**Hand-over after the customer visit: panel milling**

The customer mills panels and covers from plastic, composite and thin aluminium for other firms. They run the machines themselves and pay for every repair. They want an enclosed three-axis CNC gantry mill with a high-speed spindle and a vacuum plate. We expect to build 150 a year, as a middle-priced machine.

**Work**
- Travel: 1,030 mm across, 1,000 mm front to back, 200 mm up and down.
- Sheets up to 900 x 900 x 10 mm, loaded from the front. The smallest panels are about 300 x 200 mm.
- The bed carries 1,000 N.
- Cutters are mostly 3 mm, at 50,000 rpm or more. Side force at the cutter reaches 100 N; the machine may give 0.1 mm there, not counting the cutter's own bending.
- Rapid moves of at least 200 mm/s level and 100 mm/s vertical.
- Through-cuts mark the plate, so they must be able to renew its surface on site.

**Site**
- Room for 2.0 m width, 1.9 m depth and 2.1 m height with the doors shut. The floor takes 600 kg.
- One 230 V, 16 A socket; 2,600 W at most.
- Air at 6 bar through an 8 mm tube.
- Their vacuum pump stands apart. It holds 0.2 bar below atmosphere and comes with two hoses of 38 mm bore.
- Their chip extractor's hose has a 40 mm bore. They fit their own suction shoe, which must lift off the work on command.

**Safety and upkeep**
- The doors stay locked until the spindle stands still (ISO 14119).
- The head must not sink when the power fails.
- The dust is fine and abrasive, and it gets everywhere.
- Wearing parts should be standard types that their own fitter can change with hand tools. Greasing must not need covers off.

The designer's answer:

**What the brief comes down to**

Cutting forces are small, at 100 N. The hard parts are a square metre of travel in a 1.9 m depth, stiffness at the end of a long lever, abrasive dust, and repairs by the owner's fitter.

**1. The gantry moves, the bed stands still**

A moving table 1,000 mm long with 1,000 mm of travel sweeps 2,000 mm, which is more than the room's depth. With a fixed bed, the frame is 1,510 mm deep.

The base is bolted from 40 x 80 mm extrusions in 6063-T6. A welded steel base would need stress relief and machining in one large setting. These bars need only a saw, a drilling jig and taps, and they keep the weight down.

**2. Two screws push the gantry**

The side units stand 1,430 mm apart. With one screw, on the right, a cut at the far left has a lever of 689 + 508 = 1,197 mm. The guide blocks stand only 75 mm either side of their middle, so their give would grow 1,197 / 75 = 16 times at the tool. So each side gets its own screw and servo, run in step, with one size 20 rail and two blocks.

The uprights are pairs of 20 mm ribs joined by a web. They lean back, so that the beam's weight counters the head hanging in front.

**3. A beam with a closed back**

At its lowest, the cutter tip is 369 mm below the beam's centre. A 100 N push toward the rear twists the beam with 37 N m. A channel open at the front resists twist poorly, so the extrusion gets a closed, trussed back 45 mm deep. The section is 220 mm high and 135 mm deep.

**4. The whole Z housing travels**

If the housing stood still and only a slide moved, a housing that backs the spindle down to its lowest point would always hang 23 mm above the plate. Instead the carriage is bolted to the X carriage through a 20 mm cross plate, and the housing rises with the spindle. The tip then travels from 194 mm above the plate to 6 mm below its surface.

**5. One drive for all axes**

Y has two drives, X and Z have one each: a 400 W servo, a bellows coupling and a 20 mm ball screw. The lead is 10 mm for X and Y and 5 mm for Z. At 1,500 rpm that gives 250 and 125 mm/s.

Rated push is 2π x 0.9 x 1.27 N m / lead. The moving masses below are estimates, accelerated at 2 m/s² against a 100 N cut.

| Axis | Needed | Rated push |
|---|---|---|
| Y, 110 kg | 320 N | 2 x 718 N |
| X, 34 kg | 168 N | 718 N |
| Z, 24 kg, with its weight | 383 N | 1,436 N |

- The coupling takes 5 N m against the servo's 3.8 N m peak.
- Thrust ends in a pair of 7002 angular-contact bearings. Two 5 mm dowels carry it into the profile: at Z's peak of 4,298 N, their shear is 4,298 / (2 x 19.6 mm²) = 110 MPa, against some 240 MPa at which soft steel pins shear.
- The head's weight can turn its screw backward, so the Z servo has a spring-applied brake.

The drives lie inside the profiles and their end caps, behind covers and rubber lips. On the side units, a thin blade folds aside as the saddle passes.

**6. Rail seats are cast, not milled**

The beam is 1,570 mm long, and an extrusion is never quite straight. Milling its seats needs a long-bed machine. A 2 mm layer of metal-filled epoxy, cast against a ground master, takes up bow and twist and forms the shoulder that locates each rail.

**7. A plate that may be cut**

An aluminium plate would load a small cutter that breaks through, and would be slow to skim with 500 W. I use acetal, which cuts easily: two trays of 500 x 1,000 mm, each under a 15 mm top with 2 mm holes at 10 mm pitch. Pillars every 100 mm support the top. The screw heads lie 6.6 mm down, below the cutter's reach, so a skimming cut passes over them.

Each half has its own hose. Three 20 mm bores (942 mm²) feed a spigot of 32 mm bore (804 mm²), so the tray's outlet doesn't throttle it.

**8. Spindle and head**

A bought 45 mm spindle, 500 W and 60,000 rpm, sits in a slit aluminium clamp 107 mm high. The clamp's plate turns on a dowel, and its four screws are reached from the front, to set the spindle square from side to side.

An air cylinder is ready to lift the customer's suction shoe. The extraction pipe runs up beside the spindle to a bought rubber cuff, 40 mm outside, for the extractor's hose.

**9. Lines and guarding**

Thirteen cables and tubes pass through the first of three energy chains; eleven of them go on through the other two to the head. Each motor unit has a plug, so it can be disconnected without rewiring.

Polycarbonate panes of 5 mm sit in grooved profiles. Two front doors have spring-locked guard locks, which the door button releases only once a monitor finds the spindle at rest.

**How the pieces are made, at 150 machines a year**

- Frame, bed, housings and beam: 6063-T6 extrusion, sawn and drilled in jigs. Constant sections suit it.
- Ribs, carriages, drive blocks, caps: milled from 6061-T6.
- Deck and panels: laser-cut 5052 sheet. Side covers: laser-cut stainless.
- Vacuum trays and tops: routed acetal.
- Hose spigots and bulkheads: sintered PA12; 300 of each a year don't repay a mould.
- Bought: rails, screws, bearings, servos, spindle, chains, valves, locks and controls.

**Order of assembly**

1. Bolt the base, then fit controls, deck and bed.
2. Bolt the side housings down parallel, cast their seats, then fit rails, drives, saddles and covers.
3. Add feet and uprights, then the beam with its drive, built on the bench.
4. Hang the Z unit and lay the three chains.
5. Fit the spindle with its clamp, set it square, and connect the lines.
6. Raise the enclosure, sliding in the panes before the top rails, and put on the roof.
7. Fit the vacuum plate, close the base, hang the doors, test the locks and skim the plate.

**Service**

With the gantry at one end, the side covers at the other end lift off. A Y motor has 41 mm behind it, enough to draw out its 30 mm shaft. Grease nipples sit outside, on the gantry feet and the cross plate.

**Check against the brief**

| Target | Verdict |
|---|---|
| Travel 1,030 x 1,000 x 200 mm | Met: 508 + 522, 470 + 530 and 185 + 15 mm |
| Sheets 900 x 900 x 10 mm, front loading | Met: plate 1,000 x 1,000 mm, 1,366 mm between door posts. The air nozzle hangs 13 mm above the cutter tip, so it clears a 10 mm sheet by only 2.5 mm when the cut goes 0.5 mm through |
| Panels of 300 x 200 mm held | To be tested. 60,000 mm² x 0.02 N/mm² = 1,200 N, if a porous underlay spreads the vacuum |
| Bed load 1,000 N | Met for strength: all of it at the middle of one bearer gives 1,000 x 1,674 / (4 x 29,250 mm³) = 14 MPa, and 6063-T6 yields at 170 MPa; see the sag below |
| 50,000 rpm | Met: 60,000 |
| Give of 0.1 mm at 100 N | To be tested; estimate 0.05 mm without the spindle's own give |
| 200 and 100 mm/s | Met, at 1,200 rpm: the handbook allows the long X screw, with a 17 mm root and 1,372 mm between its fixed and its floating bearing, 151,000,000 x 17 / 1,372² = 1,364 rpm. At the full 1,500 rpm, for 250 and 125 mm/s, it may whip; to be tested, and until then the controller must hold X to 1,200 rpm |
| Plate renewed on site | To be tested. The tip reaches 6 mm deep, but a 20 mm skimming cutter has only 0.08 N m / 0.010 m = 8 N at its edge |
| 2.0 x 1.9 x 2.1 m | Met in width and depth; missed in height until a roof, with the extractor's hose on, is worked out within 2.1 m. Now 1.76 x 1.69 x 1.89 m, with handles and air tube but without a roof or the pump's and extractor's hoses; the depth leaves about 280 mm behind the bulkheads for the pump's hoses to turn |
| 600 kg | Missed by the higher estimate, which follows the drawn volumes. Estimates lie between 450 and 515 kg without the roof; to be weighed. A roof of 5 mm polycarbonate adds about 1.75 x 1.51 m x 6 kg/m² = 16 kg and a full bed 1,000 / 9.81 = 102 kg, which makes up to 633 kg, 33 kg too much; where the base can lose them has to be worked out. So the machine, roof included, may weigh 498 kg at most; if it weighs more, the base must be lightened, at some cost in stiffness, before the give at the cutter is tested |
| 230 V, 2,600 W | To be measured. Servos 4 x 200 W at 1,500 rpm, spindle converter 1,000 W and controls 120 W make 1,920 W before losses |
| Air, pump and extractor connections | Met for air and pump: a 6 bar filter regulator for 8 mm tube, and two spigots 38 mm outside. Missed for the extractor: its hose fits the cuff, but has no way out of a closed machine yet |
| Shoe lifts on command | Cylinder fitted; to be tested with their shoe |
| Doors locked until standstill | To be tested |
| Head stays up | Brake fitted; to be tested |
| Dust kept out | To be tested |
| Standard wearing parts, hand tools | Mostly met: the ball screws' ends are machined to order, and all the drives are slow to reach. We stock finished X, Y and Z screws as spares |
| Greasing with covers on | Met |
| Middle price | Not costed |

**Trade-offs I accept**

- The X and Y drives can be reached only with a pane out, and so with the roof and a top rail off.
- The Z drive faces the beam. To change its screw or guides, the Z unit comes off with the cross plate, which four screws hold to the X carriage. They carry most of X's 34 kg, so each machine comes with a plywood cradle that stands on the vacuum plate: a foot of 400 x 400 x 18 mm and two cheeks 230 mm high, which a screw clamp presses to the sides of the Z housing. The head is stopped with its lower cap 60 mm above the plate, and a board and wedges fill the 42 mm between cap and foot before the screws are loosened. Two people then lift the unit off.
- The beam's right end passes the enclosure's posts with 3 mm to spare, so the frame must be set square.
- The enclosure has no roof. Noise, and reaching over the top, need a risk assessment. A polycarbonate roof must close it, with a port for the extractor's hose. A flat sheet on the top rails won't do: with the head up, it would lie 1,876 - 1,815 = 61 mm above the cuff, and a hose about 46 mm thick would have to turn there on a radius of 61 - 23 = 38 mm, less than its own bore. How high the roof must stand, and how the hose follows the head within 2.1 m of height, has to be worked out.
- With 333 N at the middle of each of the three bearers under the vacuum plate, the bed sags by 333 x 1,674³ / (48 x 69,000 x 1.17 million) = 0.4 mm. The largest aluminium sheet weighs only 22 kg.
- Suction holes that the work doesn't cover leak, and must be masked.
- Until a shoe is fitted, the extraction pipe ends 125 mm above the cutter tip.
- The tool axis stops 8 mm short of the plate's right edge, because the lowered head would meet the upright. Skimming to the edge takes a 20 mm cutter.
- Tilting the spindle fore and aft needs shims.
- The spindle sheds its heat through its clamp; its temperature is to be tested.

I haven't drawn the roof or the plywood cradle yet, nor taken any weight out of the base, so the model below lacks all three. I won't release the machine until the roof is in, the door locks and the Z brake have passed their tests, and it keeps within 2.1 m with the extractor's hose on and within 600 kg with a full bed, nor before the table's other open points are settled and the price is worked out.

design.py (build123d, millimetres) builds the pieces and their assembly, and ends with product, the parts list, where each made piece names the folder of its shop programs. Its other words: bodies: what moves as one, the first standing still; joins: how the copies of a body hold; joints: a tree, each at 0 in the pose drawn; stops: copies that meet at the end of a range; couples: gears, screws, belts and cables; cables: drawn only; order: each copy with the way it comes from, and how far; show: about six seconds of the product at work; slings: cloth or cord fast to two bodies; bends: pressed aside as the other moves; carries: the load of its use; yearly: how many are made in a year; spec: the ratings, loads, sizes and flows of such a product; drives: what moves each axis; tools: tool points with their payload. Part 1 of 6:

FILE: design.py
"""Enclosed three-axis gantry mill with a high-frequency spindle and a vacuum plate."""

import math
from collections import defaultdict, namedtuple
from contextlib import contextmanager

from build123d import *
from build123d.topology import SkipClean


# x = 0 lies midway between the side units, y = 0 at the bed's front edge.

# ---------------------------------------------------------------- Base
DECK_Z, DECK_T = 780, 4  # height above the floor
MID_X = -32  # the base stands off centre, to make room for the Y chain
BASE_W, FRONT_Y, BACK_Y = 1754, -40, 1470  # as deep as the Y travel over the whole vacuum plate needs
BASE_D, MID_Y = BACK_Y - FRONT_Y, (FRONT_Y + BACK_Y) / 2
BAR_W, BAR_H, BAR_FLANGE, BAR_SIDE, BAR_WALL, BAR_PORT = 40, 80, 9, 5, 2.5, 20  # base profile, thick where it is tapped
FRAME_Z = DECK_Z - DECK_T - BAR_H / 2
SIDE_X, END_Y = (BASE_W - BAR_W) / 2, (BASE_D - BAR_W) / 2
BEARER_L, BEARER_PITCH = BASE_W - 2 * BAR_W, 350
BEARER_YS = [MID_Y + k * BEARER_PITCH for k in (-1.5, -0.5, 0.5, 1.5)]
LEG_Y, LEG_Z, FOOT_PLATE_T = (BASE_D - BAR_H) / 2, 52, 12
LEG_L = FRAME_Z - BAR_H / 2 - LEG_Z
CROSS_Z, STRETCHER_Z, STRETCHER_L = 130, 210, BASE_D - 2 * BAR_H
PANEL_T, PANEL_LOW, PANEL_TOP, SIDE_PANEL_LOW, SIDE_PANEL_TOP = 2, 90, 755, 170, 706
PANEL_XS, PANEL_YS, PANEL_ZS = (-750, -250, 250, 750), (-230, 230), (300, 620)  # panel screws
PAN_T, PAN_HALF, PAN_LIP, PAN_TAB, PAN_Y, PAN_SCREW_Y = 2, 352.5, 25, 316, 353, 200  # two pans close the base from below
PAN_Z, PAN_LIP_X, PAN_TAB_X = STRETCHER_Z - BAR_H / 2, BEARER_L / 2 - 2, BASE_W / 2 - 1
STRIP_L, STRIP_H, STRIP_T, STRIP_Z, STRIP_PITCH = 1356, 16, 3, 746, 80
STRIP_XS = [k * STRIP_PITCH for k in range(-8, 9)]
DECK_SCREW_XS, DECK_SCREW_Y, DECK_SCREW_X = [s * x for s in (-1, 1) for x in range(50, 651, 150)], -29, 615
STOP_AT, PANEL_HOLE, PANEL_TOP_SCREW = (660, 630), 22.5, (574, 700.5)  # on the front panel
MAIN_SWITCH_AT, BREAKER_AT, RESET_AT, DOOR_BUTTON_AT = [(660 - 70 * k, 520) for k in range(4)]
INLET_AT, DATA_AT, AIR_AT, FAN_AT, VENT_AT = (-150, 300), (-150, 380), (-150, 220), (150, 300), (150, 600)  # rear panel
INLET_W, INLET_H, INLET_MOUTH, INLET_PITCH, INLET_FLANGE_T = 32, 24.5, (29, 21), 42, 3  # IEC 60320 C20
REGULATOR_AT, REGULATOR_PITCH, REGULATOR_T, FILTER_T, FILTER_FLANGE = (-280, 240), 56, 3, 10, 3  # outside the rear panel
FAN_W, FAN_PITCH, FAN_T, VENT_L, VENT_W, VENT_PITCH = 120, 105, 25, 90, 6, 12
BOX_AT, BOX_W, BOX_H, BOX_PITCH = (600, 1344), 76, 64, 60  # junction box
CABLE_DROP, CABLE_DROP_D, DOOR_CABLE_AT, LEAD_HOLE, ENTRY_SPREAD = (-833, 945), 60, (797, 30), 8, 1.25
LOOM = {  # each line that leaves the base for the gantry: diameter, place across the chains, and toward their outer side
    "X motor": (9, 18, 0), "Z motor": (9, -1, -6), "spindle": (10, -11, -6), "spindle sensors": (6, -8, 2), "pressure switch": (4, 9, 8),
    "gantry earth": (4, 16, 8), "head earth": (4, -15, 1), "sealing air": (6, -12, 8), "tool release": (6, -5, 8), "chip nozzle": (6, 8, -6),
    "jointed hoses": (6, 2, 8), "shoe up": (4, 0, 2), "shoe down": (4, 7, 2),
}

# ---------------------------------------------------------------- Bed and vacuum plate
SLOT_PITCH, SLOT_EDGE, SLOT_W, SLOT_LIP, SLOT_ROOM, SLOT_FLOOR = 50, 12, 8, 4.5, 14.5, 8.5  # T-slots DIN 650, size 8
SLOT_NUT_W, SLOT_NUT_FOOT, SLOT_NUT_NECK = 13, 6, 4  # DIN 508 M6 x 8
UNDER_ROOM, UNDER_LIP, UNDER_TOP = 17, 6, 13
PLANK_W, EDGE_PLANK_W, PLANK_L, PLANK_T, BED_RIGHT = 250, 112, 1280, 20, 542
PLANK_XS = [BED_RIGHT - k * PLANK_W for k in range(5)]
PLANK_SCREW_XS, EDGE_PLANK_SCREW_XS = (-SLOT_EDGE, -SLOT_EDGE - 3 * SLOT_PITCH), (-SLOT_EDGE - SLOT_PITCH,)
BED_Z = DECK_Z + PLANK_T
TRAY_W, TRAY_L, TRAY_H, TOP_T, VACUUM_Y = 500, 1000, 37, 15, 586
VACUUM_XS = (-220, 280)
TRAY_RIM, TRAY_FLOOR, TRAY_CORNER, PILLAR_D, PILLAR_PITCH = 14, 10, 12, 28, 100
PILLARS = [(i * PILLAR_PITCH, (j + 0.5) * PILLAR_PITCH) for i in range(-2, 3) for j in range(-5, 5)]
TRAY_BOLTS = [(i * PILLAR_PITCH, j * PILLAR_PITCH) for i in (-2, 2) for j in (-4.5, -1.5, 1.5, 4.5)]
BOLT_RECESS_D, BOLT_RECESS, WASHER_D, WASHER_T = 19, 11.5, 18, 1.6  # each washer stands on a pillar, and the heads lie 6.6 under the top
CORD_W, CORD_DEPTH, CORD_R = 3, 2, 12  # the foam cord is squeezed by a third
O_RING_BORE, O_RING_CORD, O_RING_GROOVE, O_RING_DEPTH = 20, 2, 2.5, 1.5  # round each bolt, squeezed by a quarter
SUCTION_D, SUCTION_PITCH, SUCTION_COLUMNS, SUCTION_ROWS = 2, 10, 48, 98
PORT_D, PORT_XS, PORT_Z, PORT_SCREW_X, PORT_SCREW_Z = 20, (-24, 0, 24), 21, 44, 9  # three bores, together larger than the spigot's
PORT_FLANGE_W, PORT_FLANGE_H, PORT_FLANGE_T, PORT_SEAL_T, PORT_SEAL_SQUEEZE = 102, 31, 6, 2, 0.4
SPIGOT_FUNNEL, SPIGOT_COLLAR, SPIGOT_RISE, SPIGOT_WALL = 26, 3, 3, 3
HOSE_BORE, HOSE_D, HOSE_GRIP, BULKHEAD_Z = 38, 44, 30, 915
BULKHEAD_W, BULKHEAD_H, BULKHEAD_T, BULKHEAD_PITCH = 70, 76, 6, 54

# ---------------------------------------------------------------- Enclosure
WALL_T, RAIL_H, SILL_H, TOP_Z = 30, 50, 62, 1876
GROOVE_W, GROOVE, SILL_PORT, WEB_HALF = 10.5, 10, 27, 5
POST_IN, POST_H, POST_CAP_T = 30, 1104, 4  # corner post: reach from the panes' planes, height
PANE_T, GASKET_LIP, GASKET_BACK = 5, 10, 3
WALL_X, WALL_Y = (BASE_W - WALL_T) / 2, (BASE_D - WALL_T) / 2
SIDE_L, CROSS_L = 2 * (WALL_Y - POST_IN), 2 * (WALL_X - POST_IN)
OPENING_H = TOP_Z - RAIL_H - DECK_Z - SILL_H
OPENING_Z = DECK_Z + SILL_H + OPENING_H / 2
DOOR_POST_X, DOOR_POST_L = 708, TOP_Z - RAIL_H - DECK_Z
SIDE_OPENING, FRONT_OPENING = (SIDE_L - RAIL_H) / 2, CROSS_L / 2 - DOOR_POST_X - RAIL_H / 2
FRONT_SILL_X = (CROSS_L - FRONT_OPENING) / 2
SIDE_SILL_SCREWS, REAR_SILL_SCREWS = (-620, -110, 110, 620), (-720, -240, 240, 720)
POST_PLATE_T, POST_PLATE_LOW, POST_PLATE_TOP, POST_PLATE_ZS = 8, 720, 820, (729, 771.5, 801)
DOOR_GAP, DOOR_H, DOOR_Z, DOOR_ARM, DOOR_OPEN, DOOR_STOP = 6, 1060, 1320, 52, 130, 136
HINGE_R, HINGE_H, HINGE_RIM, HINGE_ARM, HINGE_PITCH, HINGE_Z = 8, 54, 18, 19, 30, 470
HINGE_X, HINGE_Y = DOOR_POST_X + HINGE_ARM, FRONT_Y - HINGE_R
DOOR_W = HINGE_X - DOOR_ARM + RAIL_H / 2 - DOOR_GAP / 2
DOOR_RAIL_L, DOOR_PANE_H, HANDLE_PITCH = DOOR_W - 2 * RAIL_H, DOOR_H - 2 * RAIL_H, 120
DOOR_MID = DOOR_ARM + (DOOR_W - RAIL_H) / 2
CATCH_X, CATCH_Y, CATCH_L, CATCH_W, CATCH_H, CATCH_PITCH, STRIKER_PITCH = 312, -15, 76, 14, 22, 64, 20
STRIKER_T, STRIKER_W, STRIKER_TOP, STRIKER_DROP, STRIKER_BALLS = 3, 34, 7, 22.5, CATCH_Y - HINGE_Y + HINGE_R
LOCK_X, LOCK_L, LOCK_D, LOCK_H, LOCK_PITCH = 150, 130, 40, 30, 100  # a guard lock for each door, under the front top rail
TONGUE_T, TONGUE_W, TONGUE_L, TONGUE_DROP, TONGUE_PITCH = 3, 16, 40, 17, 25
DOOR_STAND, SEAL_GAP, BRUSH_W = 2 * HINGE_R, 0.3, 6.5  # seals close the gap between the shut doors and the frame
SWEEP_L, BRUSH_L = DOOR_W - RAIL_H - 2 * SEAL_GAP, DOOR_Z + DOOR_H / 2 - POST_PLATE_TOP - 1

# ---------------------------------------------------------------- Parts that all linear units share
# Beam and side housings are too long for the mill. So all seats for rails and drive blocks are cast in metal-filled epoxy, against a ground master
# that stands on the drive block's dowel holes; the layer takes up the extrusion's bow and twist
SEAT_T, SEAT_W, SHOULDER_H = 2, 26, 3.5
GUIDE_W, GUIDE_H, GUIDE_PITCH, LONG_GUIDE, SHORT_GUIDE = 20, 17.5, 60, 1320, 480  # size 20 profile rail
RUNNER_W, RUNNER_H, RUNNER_L, RUNNER_HOLES, RUNNER_THREAD = 44, 30, 77.5, (32, 36), 6  # HGH20CA block
SCREW_D, JOURNAL_D, SCREW_END_D = 20, 15, 12
BEARING_D, BEARING_W, BEARING_RING = 32, 9, 20.4  # 6002 and 7002
NUT_D, NUT_L, NUT_FLANGE, NUT_FLANGE_T, NUT_CIRCLE = 36, 46, 58, 10, 47  # DIN 69051 form B
HOUSING_W, HOUSING_HALF, HOUSING_HOLE_X, HOUSING_HOLE_YS = 60, 22, 20, (20, 39)
AXIS_H = 31  # screw axis above the profile's floor
MOTOR_W, MOTOR_PILOT, MOTOR_CIRCLE, MOTOR_SHAFT, MOTOR_SHAFT_L = 60, 50, 70, 14, 30  # 60 mm servo flange
MOTOR_FLANGE_T, MOTOR_L, BRAKE_MOTOR_L = 7, 108, 148
MOTOR_PLUG_YS, MOTOR_PLUG_W, MOTOR_PLUG_T, MOTOR_PLUG_NOSE, MOTOR_PLUG_SCREW_Y = (36, 70), 22, 10, 4, 41
SOCKET_X, SOCKET_THREAD, SOCKET_NOSE_D, SOCKET_NOSE_ZS, ELBOW_Z, ELBOW_L = -50, 8, 15, (6, 16), 25, 26  # each unit's hybrid socket, and its angled plug
DRIVE_L, DRIVE_SHOULDER, DRIVE_THROAT, DRIVE_HOLES_X, DRIVE_HOLES_Y = 90, 12, 26, 23, (7, 66)
DRIVE_BOTTOM, DRIVE_FOOT, DRIVE_DOWELS = SEAT_T - AXIS_H, 11, [(-DRIVE_HOLES_X, 24), (DRIVE_HOLES_X, 50)]
DOWEL_D, DOWEL_L, DOWEL_DEPTH, FLATS_ACROSS, FLATS_YS = 5, 16, 7, 17, (-12, -2)
DRIVE_SEAT_END, DRIVE_WINDOW = DRIVE_SHOULDER + 2 * BEARING_W, (-12, 12, 46, 76)
DRIVE_PILOT_END = DRIVE_SEAT_END - 0.1  # the bearings stand proud, so that the retainer nips them
RETAINER_D, RETAINER_BORE, RETAINER_T, RETAINER_CIRCLE = MOTOR_PILOT - 0.3, 27, 5, 40
LOCKNUT_L, COUPLING_D, COUPLING_Y, COUPLING_L, SCREW_END = 12, 32, 44, 34, 58
BUFFER_D, BUFFER_H, BUFFER_STUD, BUFFER_DROP = 15, 25, 8, 19.5  # the buffers lie under the screw and are struck end on
STOP_W, STOP_L, STOP_H, STOP_SCREW_X = 40, 16, 18, 13
SWITCH_W, SWITCH_L, SWITCH_H, SWITCH_X, SWITCH_EYE, NUT_SCREW_HEAD = 12, 30, 8, 17, 19, 6
SWITCH_TRIP, OVERRUN = 1, 5  # past each end of the range: first the limit switch, then the buffer
SLIDE_T, LEAD_IN = 12, 0.5
LIP_T, LIP_BEAD, LIP_NECK = 2, 3.5, 2
GREASE_LINE_D, FITTING_L, RUNNER_FITTING_Z = 3, 7, 24

# ---------------------------------------------------------------- Side units (Y)
SIDE_UNIT_X, SIDE_W, SIDE_H, SIDE_FRONT, SIDE_BACK = 715, 150, 78, 8, 1437
FRONT_PLATE_T, REAR_PLATE_T, SIDE_COVER_W, SIDE_COVER_T = 14, 10, 104, 3
SIDE_START, SIDE_END = SIDE_FRONT + FRONT_PLATE_T, SIDE_BACK - REAR_PLATE_T
SIDE_FLOOR, SIDE_WALL, SIDE_OPEN, SIDE_LIP_Z = 8, 4, 67, 74
SIDE_GUIDE_X, SIDE_GUIDE_Y, SIDE_SCREW_X, SIDE_HOLD_X = 34, 80, -26, 61.5
SIDE_AXIS_Z = SIDE_FLOOR + AXIS_H
SIDE_SLIDE_Z = SIDE_AXIS_Z + HOUSING_HALF
SIDE_SEAT_Z = SIDE_SLIDE_Z - RUNNER_H
SIDE_PORTS = [(71, 64), (-71, 64), (SIDE_GUIDE_X, 12), (-71, 12)]
SIDE_COVER_SCREW_X, GREASE_YS, GREASE_Z, GREASE_D = 40, (273, 1303), 47, 18
SIDE_NUT_Y, SIDE_SOCKET_Y, SIDE_SOCKET_HOLE = 582, 1408, 24
FIN_X, FIN_SCREW_Z = 8, 68
FIN_T, FIN_HEAD_W, FIN_HEAD_Z = 2.5, 6, 63  # the fin carries the covers
SEAM_Y, SEAM_GAP, SEAM_SCREW = 715, 0.4, 10  # with the gantry at one end of its travel, the cover at the other end lifts off
UPSTAND_IN, UPSTAND_OUT, SADDLE_IN, NUT_SADDLE_IN, NUT_SADDLE_L, NUT_SLAB_L = 53, 63, 12, 1, 64, 46
SADDLE_RUNNERS, SADDLE_SCREWS, NUT_SADDLE_SCREWS = (45, 195), (15, 85, 155, 225), (14, 26, 50)
BLADE_T, PLOUGH_L, PLOUGH_H, PLOUGH_IN = 1.2, 24, 15, 51.5  # a ramp under each end of a saddle folds the lip's blade into the 4 mm gap
Y_RANGE, Y_LEAD = (-470, 530), 10  # from the vacuum plate's front edge to its rear edge

# ---------------------------------------------------------------- Gantry
FOOT_Y, FOOT_L, FOOT_Z, FOOT_H, FOOT_LEDGE = 595, 240, 861, 30, 12
FOOT_GROOVE, FOOT_GROOVE_PLAY = 3, 0.2  # the saddles' upstands lie in these grooves
WIPER_L, WIPER_T, WIPER_GAP, WIPER_BOLT, WIPER_SCREWS, WIPER_SCREW_Z = 55, 2, 2, (30, 23), (-69, -41, 41, 69), 16
RIB_T, RIB_KNEE_Z, RIB_BACK_Y, RIB_BACK_H, RIB_HEEL_Z = 20, 978, 904, 40, 900
LOOM_NOTCH_YS, LOOM_NOTCH_H = (852, 894), 36  # the cables pass the ribs under the gutter
RIB_FOOT_YS, RIB_FOOT_Z, RIB_WEB_ZS = (666, 734, 804), 882, range(915, 1076, 40)
WEB_T, WEB_W, WEB_TOP = 20, SIDE_W - 2 * RIB_T, 1084
BEAM_SEAT_W, BEAM_SEAT_T, BEAM_SEAT_SCREW_X, BEAM_SEAT_SCREW_Y = 54, 20, 28, 18  # between the ribs, over the web; the beam is screwed to it from below
GREASE_BLOCK_Y, GREASE_BLOCK_L = 705, 60
NUT_OUTLET_Y, RUNNER_OUTLET_Y, NUT_LINE_Y = 98, 122, 38  # from the foot's front: grease lines run under the foot and down through the upstands
OUTLET_D, CHANNEL_W, CHANNEL_DEPTH, LINE_HOLE = 8, 6, 9, 6.5

# ---------------------------------------------------------------- Beam (X) and Z unit: one channel
AXIS_W, AXIS_D, AXIS_COVER_W, AXIS_OPEN = 220, 90, 126, 85
AXIS_FLOOR, AXIS_SKIN, AXIS_INNER, AXIS_PAD, AXIS_CHANNEL, AXIS_GUIDE_X, AXIS_LIP_Z = 15, 3.5, 7.5, 11, 44, 62, 85
AXIS_Z = AXIS_FLOOR + AXIS_H
AXIS_SLIDE_Z = AXIS_Z + HOUSING_HALF
AXIS_SEAT_Z = AXIS_SLIDE_Z - RUNNER_H
AXIS_PORTS = [(x, z) for x in (-101, 101) for z in (33, 82)]
SLOT_X, KEYWAY_W, KEYWAY_DEPTH, BACK_STRIP_T = (AXIS_COVER_W / 2 + AXIS_OPEN) / 2, 8.5, 1.5, 2
COVER_PINS, COVER_EDGE_T, COVER_T = [(-51, 85.5), (51, 85.5)], 9, 3
MOTOR_VENT_D, CAP_VENTS = 6, [(x, z) for x in range(-70, 31, 20) for z in (25, 65)]
LONG_CAP, SHORT_CAP, CAP_WALL, CAP_ROOM_W, CAP_CORNER = 80, 27, 10, 176, 11
CARRIAGE_L, CARRIAGE_W, CARRIAGE_RUNNER, CARRIAGE_POST, CARRIAGE_GAP = 252, 168, 87, 12, (60, 111)
CARRIAGE_END_SCREW, CARRIAGE_MID_SCREW, CARRIAGE_NOTCH, CARRIAGE_PROUD = 118, 40, (32, 40), 5
POST_R, DISTRIBUTOR_XS, DISTRIBUTOR_L, DISTRIBUTOR_H, DISTRIBUTOR_SCREWS = 5, (-84, -54), 36, 11, [(-60, -11), (-60, 11)]
GREASE_WAY_D, GREASE_SEAT_D, GREASE_SEAT, GREASE_SEAL = 4, 8.2, 1.2, (5, 1.5)  # from a nipple on the cross plate through each carriage's middle post
BEAM_L, BEAM_Y, BEAM_Z = 1570, 725, 1215
BEAM_PLUG_X, BEAM_PLUG_Z, BEAM_PLUG_D = 740, 19, 12
BEAM_LOW, BEAM_BACK = BEAM_Z - AXIS_W / 2, BEAM_Y + AXIS_D  # the caps end at BEAM_BACK; the truss lies behind it
TRUSS_D, TRUSS_WALL, TRUSS_RISER, TRUSS_WEB, TRUSS_R = 45, 9, 6, 6, 2  # the beam's closed back, which keeps it from twisting; its 45 degree webs are measured across the beam
TRUSS_PORTS, TRUSS_COVER_T = [(-104, -39), (104, -39)], 2
BEAM_GUIDE_Y = 125
TOOL_X, X_REACH, X_LEAD = -26, (-508, 522), 10  # the right upright ends the reach; a skimming cutter of 20 passes the vacuum plate's edge
X_RANGE = (X_REACH[0] - TOOL_X, X_REACH[1] - TOOL_X)
RIGHT_OVERRUN = 2  # the right buffer stands further in, and stops the lowered head short of the upright
CROSS_T, CROSS_LOW, CROSS_TOP = 20, 1108, 1372
CROSS_Y = BEAM_Y - CARRIAGE_PROUD
HEAD_Y = CROSS_Y - CROSS_T - CARRIAGE_PROUD - AXIS_D
COLUMN_Z, COLUMN_L, COLUMN_CARRIAGE_Y, COLUMN_GUIDE_Y = 1087, 573, 150, 5
Z_RANGE, Z_LEAD = (-185, 15), 5  # the cutter can go 6 below the vacuum plate's top, to cut through and to skim it

# ---------------------------------------------------------------- Head; x counts from the tool's axis
SPINDLE_D, SPINDLE_OUT, SPINDLE_TOP, SPINDLE_HEAD_D, SPINDLE_HEAD_L, CUTTER_D, CUTTER_TIP = 45, 49, 150, 50, 70, 3, -50
HOLDER_Z, HOLDER_H, HOLDER_R, SLIT_W = 1081, 107, 36, 1.5
HOLDER_PINCH_X, HOLDER_PINCH_ZS, PINCH_SEAT, PINCH_RECESS = 29, (30, 77), 8, 10
HOLDER_SCREW_X, HOLDER_SCREW_ZS, HOLDER_KEY_W, HOLDER_KEY_H, HOLDER_GROOVE_W, HOLDER_GROOVE = 24, (22, 92), 7.9, 1.2, 8, 1.5
PLATE_W, PLATE_ZS, PLATE_T, PLATE_SCREW_X, PLATE_SCREW_ZS = 122, (6, 120), 10, 51, (20, 110)  # the holder's plate
HOLDER_BACK, PIVOT_Z, PIVOT_DEPTH = SPINDLE_OUT - PLATE_T, sum(PLATE_SCREW_ZS) / 2, 8  # the plate turns on a dowel to set the spindle square
NOSE_RING_D, NOSE_RING_T = 58, 9
NOZZLE_BRACKET_T, NOZZLE_BRACKET_Z, NOZZLE_BRACKET_H, NOZZLE_BRACKET_YS, NOZZLE_Y, NOZZLE_SCREW_YS = 12, 53, 30, (-42, 38), -34, (12, 28)
PLUG_AT, PLUG_D, PLUG_L, SOCKET_ZS = (-29, -36), 24, 94, (116, 144)
TUBE_X, TUBE_OUT, TUBE_Z, TUBE_D, TOP_TUBE_D, TUBE_WALL = 70, 32, 1156, 28, 35, 1.5
COLLAR_Z, COLLAR_L, COLLAR_D, COLLAR_GRIP, CUFF_Z, CUFF_L, CUFF_GRIP, SOCKET_PLAY = 1473, 28, 40, 12, 1762, 38, 18, 0.3
TUBE_L, TOP_TUBE_Z = COLLAR_Z + COLLAR_GRIP - TUBE_Z, COLLAR_Z + COLLAR_L - COLLAR_GRIP
TOP_TUBE_L, PIPE_CLIP_Z, PIPE_CLIP_H, PIPE_CLIP_X, PIPE_CLIP_T, BUSH_L = CUFF_Z + CUFF_GRIP - TOP_TUBE_Z, 1712, 12, 27, 2, 12
CLAMP_ZS, CLAMP_H, CLAMP_XS, CLAMP_FRONT, CLAMP_BOLT_X, CLAMP_PINCH_X = (1313, 1398), 21, (-24, 97), 22, 27, 90  # x from the tube
CYLINDER_X, CYLINDER_D, CYLINDER_ZS, CYLINDER_HEAD_D = 48, 25, (1205, 1428, 1504), 36
SHOE_Z, SHOE_H, SHOE_XS, SHOE_W = 1155, 36, (-13, 37), 30
SPRAY_BAR_X, SPRAY_BAR_Z, SPRAY_BAR_W, SPRAY_BAR_T = 66, 1203, 20, 6
SPRAY_BAR_L = CLAMP_ZS[1] + CLAMP_H - SPRAY_BAR_Z
MIXER_W, MIXER_Z, MIXER_SCREW_X, MIXER_BORE_X, SPRAY_FORK_Z = 25, 1359, -7, 2, 1268
MIXER_SCREW_ZS = (6, 19)
BEAD_D, BEAD_PITCH = 16, 14
LOWER_HOSE = [(17, 0, -2), (28, -1, -22), (33, -2, -49), (31, -4, -74), (14, -5, -95), (-20, -8, -109), (-66, -20, -117), (-112, -30, -121)]
UPPER_HOSE = [(-17, 0, -2), (-35, -5, -22), (-54, -11, -42), (-76, -16, -55), (-95, -18, -45), (-100, -18, -18), (-101, -18, 10), (-115, -18, 39)]
GAUGE_Z, GAUGE_SCREW_ZS, FLOW_VALVE_AT, CHECK_VALVE_AT, TIE_X, TIE_ZS = 1588, (1603, 1648), (-31, 1613), (-55, 1612), -97, (1603, 1626)
Z_SOCKET_X, TIE_EYE, TIE_T, BOND_Z = 70, 10, 1.5, 1468

# ---------------------------------------------------------------- Energy chains: start, link pitch, heading of each link, width, height
Chain = namedtuple("Chain", "start pitch headings width height")
LINK_T, X_LOOP, Y_LOOP = 1.5, [180 - 180 * k / 7 for k in range(1, 7)], [150, 120, 90, 60, 40, 20]
Y_CHAIN_X, Y_CHAIN_H, Y_CHAIN_PITCH = CABLE_DROP[0], 35, 56
Y_LOOP_H = sum(Y_CHAIN_PITCH * math.sin(math.radians(heading)) for heading in Y_LOOP)
Y_CHAIN_LIFT = math.degrees(math.asin((BEAM_LOW - DECK_Z - Y_CHAIN_H - Y_LOOP_H) / (3 * Y_CHAIN_PITCH)))
Y_CHAIN = Chain((846, DECK_Z + Y_CHAIN_H / 2), Y_CHAIN_PITCH, [180] * 6 + Y_LOOP + [Y_CHAIN_LIFT] * 3 + [0, 0], 72, Y_CHAIN_H)
GUTTER_Y, GUTTER_W, GUTTER_H, GUTTER_T, GUTTER_XS = 870, 68, 40, 2, (-638, -38)  # the beam's back is its front wall, and the lines rise past its right end
GUTTER_SCREWS, GUTTER_TIES = [(x, 843) for x in range(-608, -67, 180)], [(-430, 10), (-200, 10)]
X_CHAIN, X_CHAIN_Y = Chain((-44, BEAM_LOW + 15), 46, [180] * 8 + X_LOOP + [0] * 7, 38, 30), 881
Z_CHAIN = Chain((28, 1343), 42, [0, 0, 0, 22, 46, 70, 90, 104, 117, 129, 139, 148, 155, 160, 164, 166, 185], 38, 30)
STAY_LINK, STAY_W, STAY_T = 6, 22, 3  # a stay holds the Z chain up to this link; only the arch above it bends, and swings its end link's pivot
Y_CHAIN_SCREW, X_CHAIN_SCREW, Z_CHAIN_SCREW = 15, 10, 10
DRIVER_XS, DRIVER_T, DRIVER_STEP_Y, DRIVER_END_Y, DRIVER_SCREW_XS = (-104, -43), 4, 820, 900, (-92, -55)  # x from the tool's axis
SPACER_L, SPACER_W, SPACER_T = 40, 20, CROSS_T + CARRIAGE_PROUD + STAY_T

# ---------------------------------------------------------------- Controls in the base; x counts from the base's middle
CONTROL_XS, CONTROL_ZS, CONTROL_T, MODULE_TAB = (-775, -225), (110, 756), 4, 6
MODULES = {  # width, height, depth, places
    "Servo driver": (45, 150, 150, [(-730 + 60 * k, 590) for k in range(4)]),
    "Inverter": (90, 150, 140, [(-450, 590)]),
    "Motion controller": (160, 100, 45, [(-670, 400)]),
    "Earth bar": (190, 30, 10, [(-510, 250)]),
    "Valve block": (110, 90, 70, [(-350, 250)]),
}
HAT_W, HAT_FOOT, HAT_H, HAT_T, HAT_X, HAT_Z, HAT_END, BUSH_D = 35, 27, 7.5, 1, -500, 420, 12, 8  # top-hat rail, EN 60715
HAT_UNITS = {"Safety relay": (45, 100, 114), "Standstill monitor": (22.5, 100, 114), "Contactor": (45, 77, 86), "Power supply": (40, 125, 114)}  # side by side
HAT_ROW = sum(w for w, _, _ in HAT_UNITS.values())
HAT_SPOTS = {name: HAT_X + sum(w for w, _, _ in list(HAT_UNITS.values())[:k]) + size[0] / 2 for k, (name, size) in enumerate(HAT_UNITS.items())}
HAT_SCREW_XS = (-BUSH_D / 2, HAT_ROW + BUSH_D / 2)
EARTH_AT, FRONT_EARTH_AT, REAR_EARTH_AT, SIDE_EARTH_AT = (-260, 200), (600, 440), (-90, 300), (0, 400)
PAN_EARTH_AT, DECK_EARTH_AT, FRAME_EARTH_X = (-600, 0), (-560, 1320), -150
GANTRY_EARTH_AT, HEAD_EARTH_AT, EARTH_WAYS, EARTH_WAY_PITCH = (-550, 822), (-94.5, 1632), 20, 9  # under the beam, and behind the Z housing
TERMINAL_T, LOCK_WASHER_T = 0.8, 0.5
BOARD_PLUGS = {"J1": (-45, -14), **{f"J{k + 2}": (18 * k - 27, 27) for k in range(4)}, "J6": (2, 1), "J7": (-10, -27), "J8": (20, -27)}
BOARD_AT, BOARD_W, BOARD_H, BOARD_T, BOARD_HOLE_IN, BOARD_STAND = (-670, 250), 110, 70, 1.6, 5, 6

# ---------------------------------------------------------------- Holes
RIGHT, LEFT, BACK, FORWARD, UP, DOWN = (1, 0, 0), (-1, 0, 0), (0, 1, 0), (0, -1, 0), (0, 0, 1), (0, 0, -1)
THREAD_PITCH = {3: 0.5, 4: 0.7, 5: 0.8, 6: 1, 8: 1.25, 12: 1.75, 16: 1.5}
TAP_DRILL = {3: 2.5, 4: 3.3, 5: 4.2, 6: 5, 8: 6.8, 12: 10.25, 16: 14.5}
CLEARANCE = {3: 3.4, 4: 4.5, 5: 5.5, 6: 6.6, 8: 9}  # ISO 273 medium
COUNTERBORE = {3: 6.5, 4: 8, 5: 9.5, 6: 11, 8: 15}
Holes = namedtuple("Holes", "points along d depth through thread thread_depth head_d head_depth cone reamed", defaults=(True, 0, 0, 0, 0, False, False))


def plain(d, depth, along, points, through=True):
    return Holes(points, along, d, depth, through)


def reamed(d, depth, along, points):
    """Drilled 0.2 under size and 1 deeper."""
    return Holes(points, along, d - 0.2, depth + 1, False, head_d=d, head_depth=depth, reamed=True)


def reamed_through(d, depth, along, points):
    return Holes(points, along, d - 0.2, depth, head_d=d, head_depth=depth, reamed=True)


def clear(m, depth, along, points, sunk=0):
    """Clearance holes for a screw, with a counterbore if its head is sunk."""
    return Holes(points, along, CLEARANCE[m], depth, head_d=COUNTERBORE[m] if sunk else 0, head_depth=sunk)


def countersunk(m, depth, along, points):
    """For ISO 10642 heads."""
    return Holes(points, along, CLEARANCE[m], depth, head_d=2.24 * m, cone=True)


def tapped(m, depth, along, points, drilled=0):
    """Blind threads, drilled three pitches deeper."""
    return Holes(points, along, TAP_DRILL[m], drilled or depth + 3 * THREAD_PITCH[m], False, m, depth)


def tapped_through(m, depth, along, points):
    return Holes(points, along, TAP_DRILL[m], depth, True, m, depth)


def square(circle):
    """Four points at 45 degrees on a bolt circle."""
    half = round(circle / 2 / math.sqrt(2), 2)
    return [(a, b) for a in (-half, half) for b in (-half, half)]


def pair(half):
    return (-half, half)


def link_pins(chain):
    """The pivots of an energy chain in its plane."""
    pins = [chain.start]
    for heading in map(math.radians, chain.headings):
        pins.append((pins[-1][0] + chain.pitch * math.cos(heading), pins[-1][1] + chain.pitch * math.sin(heading)))
    return pins


def on_link(chain, k, along=0):
    """A point on link k, counted from its middle."""
    (a, b), heading = link_pins(chain)[k % len(chain.headings)], math.radians(chain.headings[k])
    return a + (chain.pitch / 2 + along) * math.cos(heading), b + (chain.pitch / 2 + along) * math.sin(heading)


def end_ports(m, depth, length, spots):
    """Threads in both ends of a profile that lies along x."""
    return [tapped(m, depth, way, [(x, y, z) for y, z in spots]) for x, way in ((-length / 2, RIGHT), (length / 2, LEFT))]


def guide_holes(length):
    return [GUIDE_PITCH / 2 + k * GUIDE_PITCH for k in range(length // GUIDE_PITCH)]


def runner_holes(x, y):
    return [(x + a, y + b) for a in pair(RUNNER_HOLES[0] / 2) for b in pair(RUNNER_HOLES[1] / 2)]


def housing_holes(x, nut_y):
    return [(x + a, nut_y + b) for a in pair(HOUSING_HOLE_X) for b in HOUSING_HOLE_YS]


Unit = namedtuple("Unit", "x floor floor_t nut travel far drive stop")


def linear_unit(x, floor, floor_t, nut, travel, far, stop_overrun=OVERRUN):
    """It lies along its own y, with its floor down: screw axis, floor, ball nut and its travel, far end of the screw; then the drive and stop blocks."""
    return Unit(x, floor, floor_t, nut, travel, far, nut + travel[1] + NUT_L + OVERRUN + BUFFER_H, nut + travel[0] - NUT_FLANGE_T - stop_overrun - BUFFER_H)


BEAM_CARRIAGE_Y = BEAM_L / 2 - TOOL_X
SIDE_UNIT = linear_unit(SIDE_SCREW_X, SIDE_FLOOR, SIDE_FLOOR, SIDE_NUT_Y, Y_RANGE, SIDE_START - BEARING_W)
BEAM_UNIT = linear_unit(0, AXIS_FLOOR, AXIS_INNER, BEAM_CARRIAGE_Y - NUT_L / 2, (-X_RANGE[1], -X_RANGE[0]), -BEARING_W, RIGHT_OVERRUN)
COLUMN_UNIT = linear_unit(0, AXIS_FLOOR, AXIS_INNER, COLUMN_CARRIAGE_Y - NUT_L / 2, (-Z_RANGE[1], -Z_RANGE[0]), -BEARING_W)


def switch_spots(unit):
    """The switches' screws. Their eyes face away from each other: one sees the heads of the nut's screws, the other the nut housing, 1 above it."""
    near, far = unit.nut + unit.travel[0] - NUT_FLANGE_T - NUT_SCREW_HEAD - SWITCH_TRIP, unit.nut + unit.travel[1] + NUT_L + SWITCH_TRIP
    return [(unit.x + SWITCH_X, y, unit.floor) for y in (near + SWITCH_EYE, far - SWITCH_EYE)]


DRIVE_BOLTS = [(x, y) for x in pair(DRIVE_HOLES_X) for y in DRIVE_HOLES_Y]


def floor_holes(unit):
    return {
        "drive block": tapped_through(5, unit.floor_t, DOWN, [(unit.x + x, unit.drive + y, unit.floor) for x, y in DRIVE_BOLTS]),
        "dowels": reamed_through(DOWEL_D, unit.floor_t, DOWN, [(unit.x + x, unit.drive + y, unit.floor) for x, y in DRIVE_DOWELS]),
        "stop block": tapped_through(5, unit.floor_t, DOWN, [(unit.x + x, unit.stop - STOP_L / 2, unit.floor) for x in pair(STOP_SCREW_X)]),
        "switches": tapped_through(3, unit.floor_t, DOWN, switch_spots(unit)),
    }


def bar_top(m, spots):
    return tapped_through(m, BAR_FLANGE, DOWN, [(x, y, BAR_H / 2) for x, y in spots])


def bar_sides(xs):
    return {side: tapped_through(4, BAR_SIDE, way, [(x, y, 0) for x in xs]) for side, way, y in (("front", BACK, -BAR_W / 2), ("back", FORWARD, BAR_W / 2))}


def bar_ends(length):
    return dict(zip(("left port", "right port"), end_ports(8, 23, length, [(0, z) for z in pair(BAR_PORT)])))


def rail_ends(length, z=0):
    return dict(zip(("left port", "right port"), end_ports(6, 19, length, [(0, z)])))


def web_bolts(name, m, xs):
    """Screws down through a top rail; their heads pass the groove's floor and bear on the middle web."""
    return {f"key room, {name}": plain(COUNTERBORE[m], GROOVE + 4, DOWN, [(x, 0, RAIL_H / 2) for x in xs], through=False),
            name: clear(m, RAIL_H / 2 + WEB_HALF - GROOVE, DOWN, [(x, 0, WEB_HALF) for x in xs])}


def web_taps(way, points, m=5):
    """Threads in the middle web of the panel profile, drilled into its screw port."""
    return tapped(m, 11, way, points, drilled=WALL_T / 2)


# Where things are screwed down through the deck, in the machine's x and y; only the catches' x counts from the base's middle.
UNIT_BOLTS = [s * SIDE_UNIT_X + x for s in pair(1) for x in pair(SIDE_HOLD_X)]
PLANK_BOLTS = [x + a for x in PLANK_XS[:4] for a in PLANK_SCREW_XS] + [PLANK_XS[4] + a for a in EDGE_PLANK_SCREW_XS]
CATCH_BOLTS = [s * CATCH_X + a for s in pair(1) for a in pair(CATCH_PITCH / 2)]
SILL_OFF, BAR_INSIDE, CATCH_OFF = WALL_X - SIDE_X, BAR_H - BAR_FLANGE, CATCH_Y - MID_Y + END_Y
Y_CHAIN_FIXED, Y_CHAIN_MOVING = ([(Y_CHAIN_X + a, on_link(Y_CHAIN, k)[0]) for a in pair(Y_CHAIN_SCREW)] for k in (0, -1))
X_CHAIN_FIXED, X_CHAIN_MOVING = ([(on_link(X_CHAIN, k)[0], X_CHAIN_Y + a) for a in pair(X_CHAIN_SCREW)] for k in (0, -1))
Z_CHAIN_FIXED, Z_CHAIN_STAYED, Z_CHAIN_MOVING = ([on_link(Z_CHAIN, k, a) for a in pair(Z_CHAIN_SCREW)] for k in (0, STAY_LINK, -1))
DRIVER_DROP = CROSS_TOP - link_pins(X_CHAIN)[-1][1] - X_CHAIN.height / 2
LEG_PANEL_SPOTS = [(x, z) for x in pair(SIDE_X) for z in PANEL_ZS]
BOARD_SPOTS = [(x, y) for x in pair(BOARD_W / 2 - BOARD_HOLE_IN) for y in pair(BOARD_H / 2 - BOARD_HOLE_IN)]
FAN_SPOTS = [(x, y) for x in pair(FAN_PITCH / 2) for y in pair(FAN_PITCH / 2)]
INLET_SPOTS = [(x, 0) for x in pair(INLET_PITCH / 2)]
PORT_SCREWS = [(x, z) for x in pair(PORT_SCREW_X) for z in pair(PORT_SCREW_Z)]
REGULATOR_SPOTS = [(x, 0) for x in pair(REGULATOR_PITCH / 2)]
HOLDER_SPOTS = [(x, z) for x in pair(HOLDER_SCREW_X) for z in HOLDER_SCREW_ZS]
PLATE_SPOTS = [(x, z) for x in pair(PLATE_SCREW_X) for z in PLATE_SCREW_ZS]
X_GREASE_AT, Z_GREASE_AT = (0, BEAM_Z - SLOT_X - CROSS_LOW), (SLOT_X, COLUMN_Z + COLUMN_CARRIAGE_Y - CROSS_LOW)  # on the cross plate
BULKHEAD_SPOTS = [(x, y) for x in pair(BULKHEAD_PITCH / 2) for y in pair(BULKHEAD_PITCH / 2)]
UPSTAND_X, SADDLE_H = (UPSTAND_IN + UPSTAND_OUT) / 2, FOOT_Z + FOOT_GROOVE - DECK_Z - SIDE_SLIDE_Z
FOOT_GROOVE_W = UPSTAND_OUT - UPSTAND_IN + FOOT_GROOVE_PLAY
CARRIAGE_H, RIB_Z, WEB_Z = AXIS_D + CARRIAGE_PROUD - AXIS_SLIDE_Z, FOOT_Z + FOOT_LEDGE, FOOT_Z + FOOT_H
BEAM_SEAT_Y, BEAM_SEAT_Z = BEAM_BACK + WEB_T / 2, BEAM_LOW - BEAM_SEAT_T
BEAM_SEAT_SPOTS = [(x, y) for x in pair(BEAM_SEAT_SCREW_X) for y in pair(BEAM_SEAT_SCREW_Y)]
CARRIAGE_SPOTS = [(x, y) for x in pair(SLOT_X) for y in pair(CARRIAGE_END_SCREW) + pair(CARRIAGE_MID_SCREW)]
CAP_BOLTS = [(x, 0, z) for x, z in AXIS_PORTS]
SEAM_SPOTS = [(FIN_X, SEAM_Y + y) for y in pair(SEAM_SCREW)]
COVER_SPOTS = {name: [(x, y) for x in pair(SIDE_COVER_SCREW_X)] + [seam]
               for name, y, seam in zip(("Side cover", "Rear cover"), (SIDE_FRONT + FRONT_PLATE_T / 2, SIDE_BACK - REAR_PLATE_T / 2), SEAM_SPOTS)}


def end_plate_holes(thickness, hand):
    return {"bolts": clear(4, thickness, BACK, [(hand * x, -thickness, z) for x, z in SIDE_PORTS]),
            "fin": clear(3, thickness, BACK, [(hand * FIN_X, -thickness, FIN_SCREW_Z)]),
            "cover": tapped(3, 7, DOWN, [(x, -thickness / 2, SIDE_H - SIDE_COVER_T) for x in pair(SIDE_COVER_SCREW_X)])}


def rib_holes(way):
    x = -way[0] * RIB_T / 2
    return {"foot": clear(6, RIB_T, way, [(x, y - FOOT_Y, RIB_FOOT_Z - RIB_Z) for y in RIB_FOOT_YS], sunk=7),
            "web": clear(6, RIB_T, way, [(x, BEAM_BACK + WEB_T / 2 - FOOT_Y, z - RIB_Z) for z in RIB_WEB_ZS], sunk=7),
            "seat": clear(6, RIB_T, way, [(x, BEAM_SEAT_Y + y - FOOT_Y, BEAM_SEAT_Z + BEAM_SEAT_T / 2 - RIB_Z) for y in pair(BEAM_SEAT_SCREW_Y)], sunk=7)}


def axis_holes(unit, length, guide_y, guide_l):
    return floor_holes(unit) | {
        "guides": tapped_through(5, 10, DOWN, [(x, guide_y + y, AXIS_SEAT_Z - SEAT_T) for x in pair(AXIS_GUIDE_X) for y in guide_holes(guide_l)]),
        "near ports": tapped(6, 18, BACK, CAP_BOLTS),
        "far ports": tapped(6, 18, FORWARD, [(x, length, z) for x, z in AXIS_PORTS])}


def long_cap_holes():
    return {"bolts": clear(6, LONG_CAP, FORWARD, [(x, LONG_CAP, z) for x, z in AXIS_PORTS], sunk=45),
            "vents": plain(MOTOR_VENT_D, CAP_WALL, FORWARD, [(x, LONG_CAP, z) for x, z in CAP_VENTS]),
            "pins": reamed(4, 8, BACK, [(x, 0, z) for x, z in COVER_PINS])}


def on_column(spots):
    """Points on the Z unit's face, from x beside the tool's axis and height."""
    return [(-x, z - COLUMN_Z, 0) for x, z in spots]


def under_beam(spots):
    """Points on the beam's underside, from the machine's x and y."""
    return [(-AXIS_W / 2, BEAM_L / 2 - x, BEAM_BACK - y) for x, y in spots]


def sheet(t, spots):
    return [(x, y, t) for x, y in spots]


HOLES = {
    "Side rail": {
        "bearers": clear(8, BAR_W, BACK, [(y - MID_Y, -BAR_W / 2, z) for y in (MID_Y - END_Y, *BEARER_YS, MID_Y + END_Y) for z in pair(BAR_PORT)]),
        "key room": plain(15, BAR_INSIDE - 4, DOWN, [(x + a, 0, BAR_H / 2) for x in pair(LEG_Y) for a in pair(BAR_PORT)], through=False),
        "legs": clear(8, BAR_FLANGE, DOWN, [(x + a, 0, BAR_H / 2 - BAR_INSIDE) for x in pair(LEG_Y) for a in pair(BAR_PORT)]),
        "sill": bar_top(6, [(x, -SILL_OFF) for x in SIDE_SILL_SCREWS])},
    "Bearer": bar_ends(BEARER_L) | {
        "bed and units": bar_top(6, [(x - MID_X, 0) for x in UNIT_BOLTS + PLANK_BOLTS]),
        "deck": bar_top(4, [(x - MID_X, 0) for x in pair(DECK_SCREW_X)])},
    "Front bearer": bar_ends(BEARER_L) | {
        "sills": bar_top(6, [(x, -SILL_OFF) for x in pair(FRONT_SILL_X)]),
        "deck and catches": bar_top(4, [(x, DECK_SCREW_Y - MID_Y + END_Y) for x in DECK_SCREW_XS] + [(x, CATCH_OFF) for x in CATCH_BOLTS]),
        "strip": tapped_through(4, BAR_SIDE, BACK, [(x, -BAR_W / 2, STRIP_Z - FRAME_Z) for x in STRIP_XS]),
        "panel": tapped(4, 8, BACK, [(x, -BAR_W / 2, PANEL_TOP_SCREW[1] - FRAME_Z) for x in pair(PANEL_TOP_SCREW[0])]),
        "post plates low": tapped_through(5, BAR_SIDE, BACK, [(x, -BAR_W / 2, POST_PLATE_ZS[0] - FRAME_Z) for x in pair(DOOR_POST_X)]),
        "post plates high": tapped(5, 10, BACK, [(x, -BAR_W / 2, POST_PLATE_ZS[1] - FRAME_Z) for x in pair(DOOR_POST_X)])},
    "Rear bearer": bar_ends(BEARER_L) | bar_sides(PANEL_XS) | {
        "sill": bar_top(6, [(x, SILL_OFF) for x in REAR_SILL_SCREWS]),
        "earth": tapped_through(4, BAR_FLANGE, UP, [(FRAME_EARTH_X, 0, -BAR_H / 2)])},
    "Cross stretcher": bar_ends(BEARER_L) | bar_sides(PANEL_XS),
    "Side stretcher": bar_ends(STRETCHER_L) | {
        "panel": bar_sides(PANEL_YS)["front"],
        "pans": tapped_through(4, BAR_FLANGE, UP, [(y + a, 0, -BAR_H / 2) for y in pair(PAN_Y) for a in pair(PAN_SCREW_Y)])},
    "Floor pan": {
        "screws": clear(4, PAN_T, DOWN, sheet(PAN_T, [(x, y) for x in pair(SIDE_X) for y in pair(PAN_SCREW_Y)])),
        "earth": clear(4, PAN_T, DOWN, sheet(PAN_T, [PAN_EARTH_AT]))},
    "Leg": {
        "top ports": tapped(8, 21, DOWN, [(0, y, LEG_L) for y in pair(BAR_PORT)]),
        "foot ports": tapped(8, 21, UP, [(0, y, 0) for y in pair(BAR_PORT)]),
        "cross stretcher": clear(8, BAR_W, RIGHT, [(-BAR_W / 2, -BAR_PORT, CROSS_Z - LEG_Z + z) for z in pair(BAR_PORT)]),
        "key room": plain(15, BAR_INSIDE - 4, BACK, [(0, -BAR_H / 2, STRETCHER_Z - LEG_Z + z) for z in pair(BAR_PORT)], through=False),
        "side stretcher": clear(8, BAR_FLANGE, BACK, [(0, BAR_INSIDE - BAR_H / 2, STRETCHER_Z - LEG_Z + z) for z in pair(BAR_PORT)]),
        "end panel": tapped_through(4, BAR_FLANGE, BACK, [(0, -BAR_H / 2, z - LEG_Z) for z in PANEL_ZS]),
        "left panel": tapped_through(4, BAR_SIDE, RIGHT, [(-BAR_W / 2, 0, z - LEG_Z) for z in PANEL_ZS]),
        "right panel": tapped_through(4, BAR_SIDE, LEFT, [(BAR_W / 2, 0, z - LEG_Z) for z in PANEL_ZS])},
    "Foot plate": {"bolts": clear(8, FOOT_PLATE_T, UP, [(0, y, 0) for y in pair(BAR_PORT)]), "stem": tapped_through(12, FOOT_PLATE_T, UP, [(0, 0, 0)])},
    "Deck": {
        "bolts": clear(6, DECK_T, DOWN, sheet(DECK_T, [(x, y) for x in UNIT_BOLTS + PLANK_BOLTS for y in BEARER_YS]
                       + [(MID_X + x, MID_Y + y) for x in pair(WALL_X) for y in SIDE_SILL_SCREWS]
                       + [(MID_X + x, MID_Y + WALL_Y) for x in REAR_SILL_SCREWS] + [(MID_X + x, MID_Y - WALL_Y) for x in pair(FRONT_SILL_X)])),
        "catches": clear(4, DECK_T, DOWN, sheet(DECK_T, [(MID_X + x, CATCH_Y) for x in CATCH_BOLTS])),
        "screws": countersunk(4, DECK_T, DOWN, sheet(DECK_T, [(MID_X + x, DECK_SCREW_Y) for x in DECK_SCREW_XS] + [(x, y) for x in pair(DECK_SCREW_X) for y in BEARER_YS])),
        "chain and box": tapped_through(4, DECK_T, DOWN, sheet(DECK_T, Y_CHAIN_FIXED + [(BOX_AT[0] + a, BOX_AT[1] + a) for a in pair(BOX_PITCH / 2)])),
        "sockets": plain(SIDE_SOCKET_HOLE, DECK_T, DOWN, sheet(DECK_T, [(x + SOCKET_X, SIDE_SOCKET_Y) for x in pair(SIDE_UNIT_X)])),
        "leads": plain(LEAD_HOLE, DECK_T, DOWN, sheet(DECK_T, [DOOR_CABLE_AT, BOX_AT])),
        "earth": tapped_through(4, DECK_T, DOWN, sheet(DECK_T, [DECK_EARTH_AT])),
        "chain cables": plain(CABLE_DROP_D, DECK_T, DOWN, sheet(DECK_T, [CABLE_DROP]))},
    "Front panel": {
        "screws": clear(4, PANEL_T, DOWN, sheet(PANEL_T, LEG_PANEL_SPOTS + [(x, CROSS_Z) for x in PANEL_XS] + [(x, PANEL_TOP_SCREW[1]) for x in pair(PANEL_TOP_SCREW[0])])),
        "strip": clear(4, PANEL_T, DOWN, sheet(PANEL_T, [(x, STRIP_Z) for x in STRIP_XS])),
        "earth": clear(4, PANEL_T, DOWN, sheet(PANEL_T, [FRONT_EARTH_AT])),
        "switches": plain(PANEL_HOLE, PANEL_T, DOWN, sheet(PANEL_T, [STOP_AT, MAIN_SWITCH_AT, BREAKER_AT, RESET_AT, DOOR_BUTTON_AT]))},

    "Rear panel": {
        "screws": clear(4, PANEL_T, UP, sheet(0, LEG_PANEL_SPOTS + [(x, z) for x in PANEL_XS for z in (CROSS_Z, FRAME_Z)])),
        "filters": clear(4, PANEL_T, UP, sheet(0, [(a + x, b + y) for a, b in (FAN_AT, VENT_AT) for x, y in FAN_SPOTS])),
        "regulator": clear(4, PANEL_T, UP, sheet(0, [(REGULATOR_AT[0] + x, REGULATOR_AT[1]) for x, _ in REGULATOR_SPOTS])),
        "earth": clear(4, PANEL_T, UP, sheet(0, [REAR_EARTH_AT])),
        "inlet": clear(3, PANEL_T, UP, sheet(0, [(INLET_AT[0] + x, INLET_AT[1]) for x, _ in INLET_SPOTS])),
        "sockets": plain(PANEL_HOLE, PANEL_T, UP, sheet(0, [DATA_AT, AIR_AT]))},
    "Side panel": {
        "screws": clear(4, PANEL_T, DOWN, sheet(PANEL_T, [(y, z) for y in pair(LEG_Y) for z in PANEL_ZS] + [(y, STRETCHER_Z) for y in PANEL_YS])),
        "earth": clear(4, PANEL_T, DOWN, sheet(PANEL_T, [SIDE_EARTH_AT]))},
    "Front strip": {"screws": clear(4, STRIP_T, DOWN, sheet(STRIP_T, [(x, 0) for x in STRIP_XS]))},
    "Control plate": {
        "screws": clear(4, CONTROL_T, DOWN, sheet(CONTROL_T, [(x, z) for x in PANEL_XS[:2] for z in (CROSS_Z, FRAME_Z)])),
        "modules": tapped_through(4, CONTROL_T, DOWN, sheet(CONTROL_T, [(x, z + a) for _, h, _, spots in MODULES.values() for x, z in spots for a in pair(h / 2 + MODULE_TAB)])),
        "rail": tapped_through(4, CONTROL_T, DOWN, sheet(CONTROL_T, [(HAT_X + x, HAT_Z) for x in HAT_SCREW_XS])),
        "earth": tapped_through(4, CONTROL_T, DOWN, sheet(CONTROL_T, [EARTH_AT])),
        "board": tapped_through(3, CONTROL_T, DOWN, sheet(CONTROL_T, [(BOARD_AT[0] + x, BOARD_AT[1] + y) for x, y in BOARD_SPOTS]))},
    "Interface board": {"screws": plain(3.2, BOARD_T, DOWN, sheet(BOARD_T, BOARD_SPOTS))},
    **{name: {"key room": plain(13.5, SLOT_LIP + 0.5, DOWN, [(x, y, PLANK_T) for x in xs for y in BEARER_YS], through=False),
              "bolts": countersunk(6, SLOT_FLOOR, DOWN, [(x, y, SLOT_FLOOR) for x in xs for y in BEARER_YS])}  # slot nuts slide over them
       for name, xs in (("Bed plank", PLANK_SCREW_XS), ("Edge plank", EDGE_PLANK_SCREW_XS))},
    "Vacuum tray": {
        "bolts": clear(6, TRAY_H, DOWN, sheet(TRAY_H, TRAY_BOLTS)),
        "ports": plain(PORT_D, TRAY_RIM, FORWARD, [(x, TRAY_L / 2, PORT_Z) for x in PORT_XS]),
        "spigot": tapped(4, 9.5, FORWARD, [(x, TRAY_L / 2, PORT_Z + z) for x, z in PORT_SCREWS])},
    "Vacuum top": {"bolts": Holes(sheet(TOP_T, TRAY_BOLTS), DOWN, CLEARANCE[6], TOP_T, head_d=BOLT_RECESS_D, head_depth=BOLT_RECESS)},
    "Hose spigot": {"screws": clear(4, PORT_FLANGE_T, DOWN, sheet(PORT_FLANGE_T, PORT_SCREWS))},
    "Spigot seal": {"screws": clear(4, PORT_SEAL_T, DOWN, sheet(PORT_SEAL_T, PORT_SCREWS))},
    "Hose bulkhead": {"bolts": clear(5, BULKHEAD_T, DOWN, sheet(BULKHEAD_T, BULKHEAD_SPOTS))},
    "Rear pane": {
        "hoses": plain(HOSE_BORE + 2, PANE_T, DOWN, sheet(PANE_T / 2, [(x - MID_X, BULKHEAD_Z - OPENING_Z) for x in VACUUM_XS])),
        "bolts": plain(6, PANE_T, DOWN, sheet(PANE_T / 2, [(x - MID_X + a, BULKHEAD_Z - OPENING_Z + b) for x in VACUUM_XS for a, b in BULKHEAD_SPOTS]))},
    "Corner post": {
        **{f"key room {k}": plain(11, 4, way, [(-way[0] * WALL_T / 2, -way[1] * WALL_T / 2, z) for z in (SILL_PORT, TOP_Z - RAIL_H / 2 - DECK_Z)], through=False) for k, way in enumerate((RIGHT, BACK))},
        **{f"bolts {k}": clear(6, 4, way, [(way[0] * (POST_IN - GROOVE - 4), way[1] * (POST_IN - GROOVE - 4), z) for z in (SILL_PORT, TOP_Z - RAIL_H / 2 - DECK_Z)]) for k, way in enumerate((RIGHT, BACK))}},
    **{name: rail_ends(length, SILL_PORT) | {"key room": plain(11, GROOVE + 4, DOWN, [(x, 0, SILL_H) for x in xs], through=False),
                                             "bolts": clear(6, SILL_PORT + WEB_HALF - GROOVE, DOWN, [(x, 0, SILL_PORT + WEB_HALF) for x in xs])}
       for name, length, xs in (("Side sill", SIDE_L, SIDE_SILL_SCREWS), ("Rear sill", CROSS_L, REAR_SILL_SCREWS), ("Front sill", FRONT_OPENING, (0,)))},
    "Side top rail": rail_ends(SIDE_L) | web_bolts("post", 6, (0,)),
    "Rear top rail": rail_ends(CROSS_L),
    "Front top rail": rail_ends(CROSS_L) | web_bolts("posts", 6, pair(DOOR_POST_X)) | web_bolts("locks", 5, [x + a for x in pair(LOCK_X) for a in pair(LOCK_PITCH / 2)]),
    "Mid post": {"low port": tapped(6, 21, UP, [(0, 0, 0)]), "top port": tapped(6, 19, DOWN, [(0, 0, OPENING_H)])},
    "Door post": {
        "top port": tapped(6, 19, DOWN, [(0, 0, DOOR_POST_L)]),
        "sill": clear(6, RAIL_H - 2 * GROOVE, LEFT, [(RAIL_H / 2 - GROOVE, 0, SILL_PORT)]),
        "hinges": web_taps(BACK, [(0, -WALL_T / 2, DOOR_Z - DECK_Z + z + a) for z in pair(HINGE_Z) for a in pair(HINGE_PITCH / 2)]),
        "plate": tapped(5, 8, BACK, [(0, -WALL_T / 2, POST_PLATE_ZS[2] - DECK_Z)], drilled=10)},
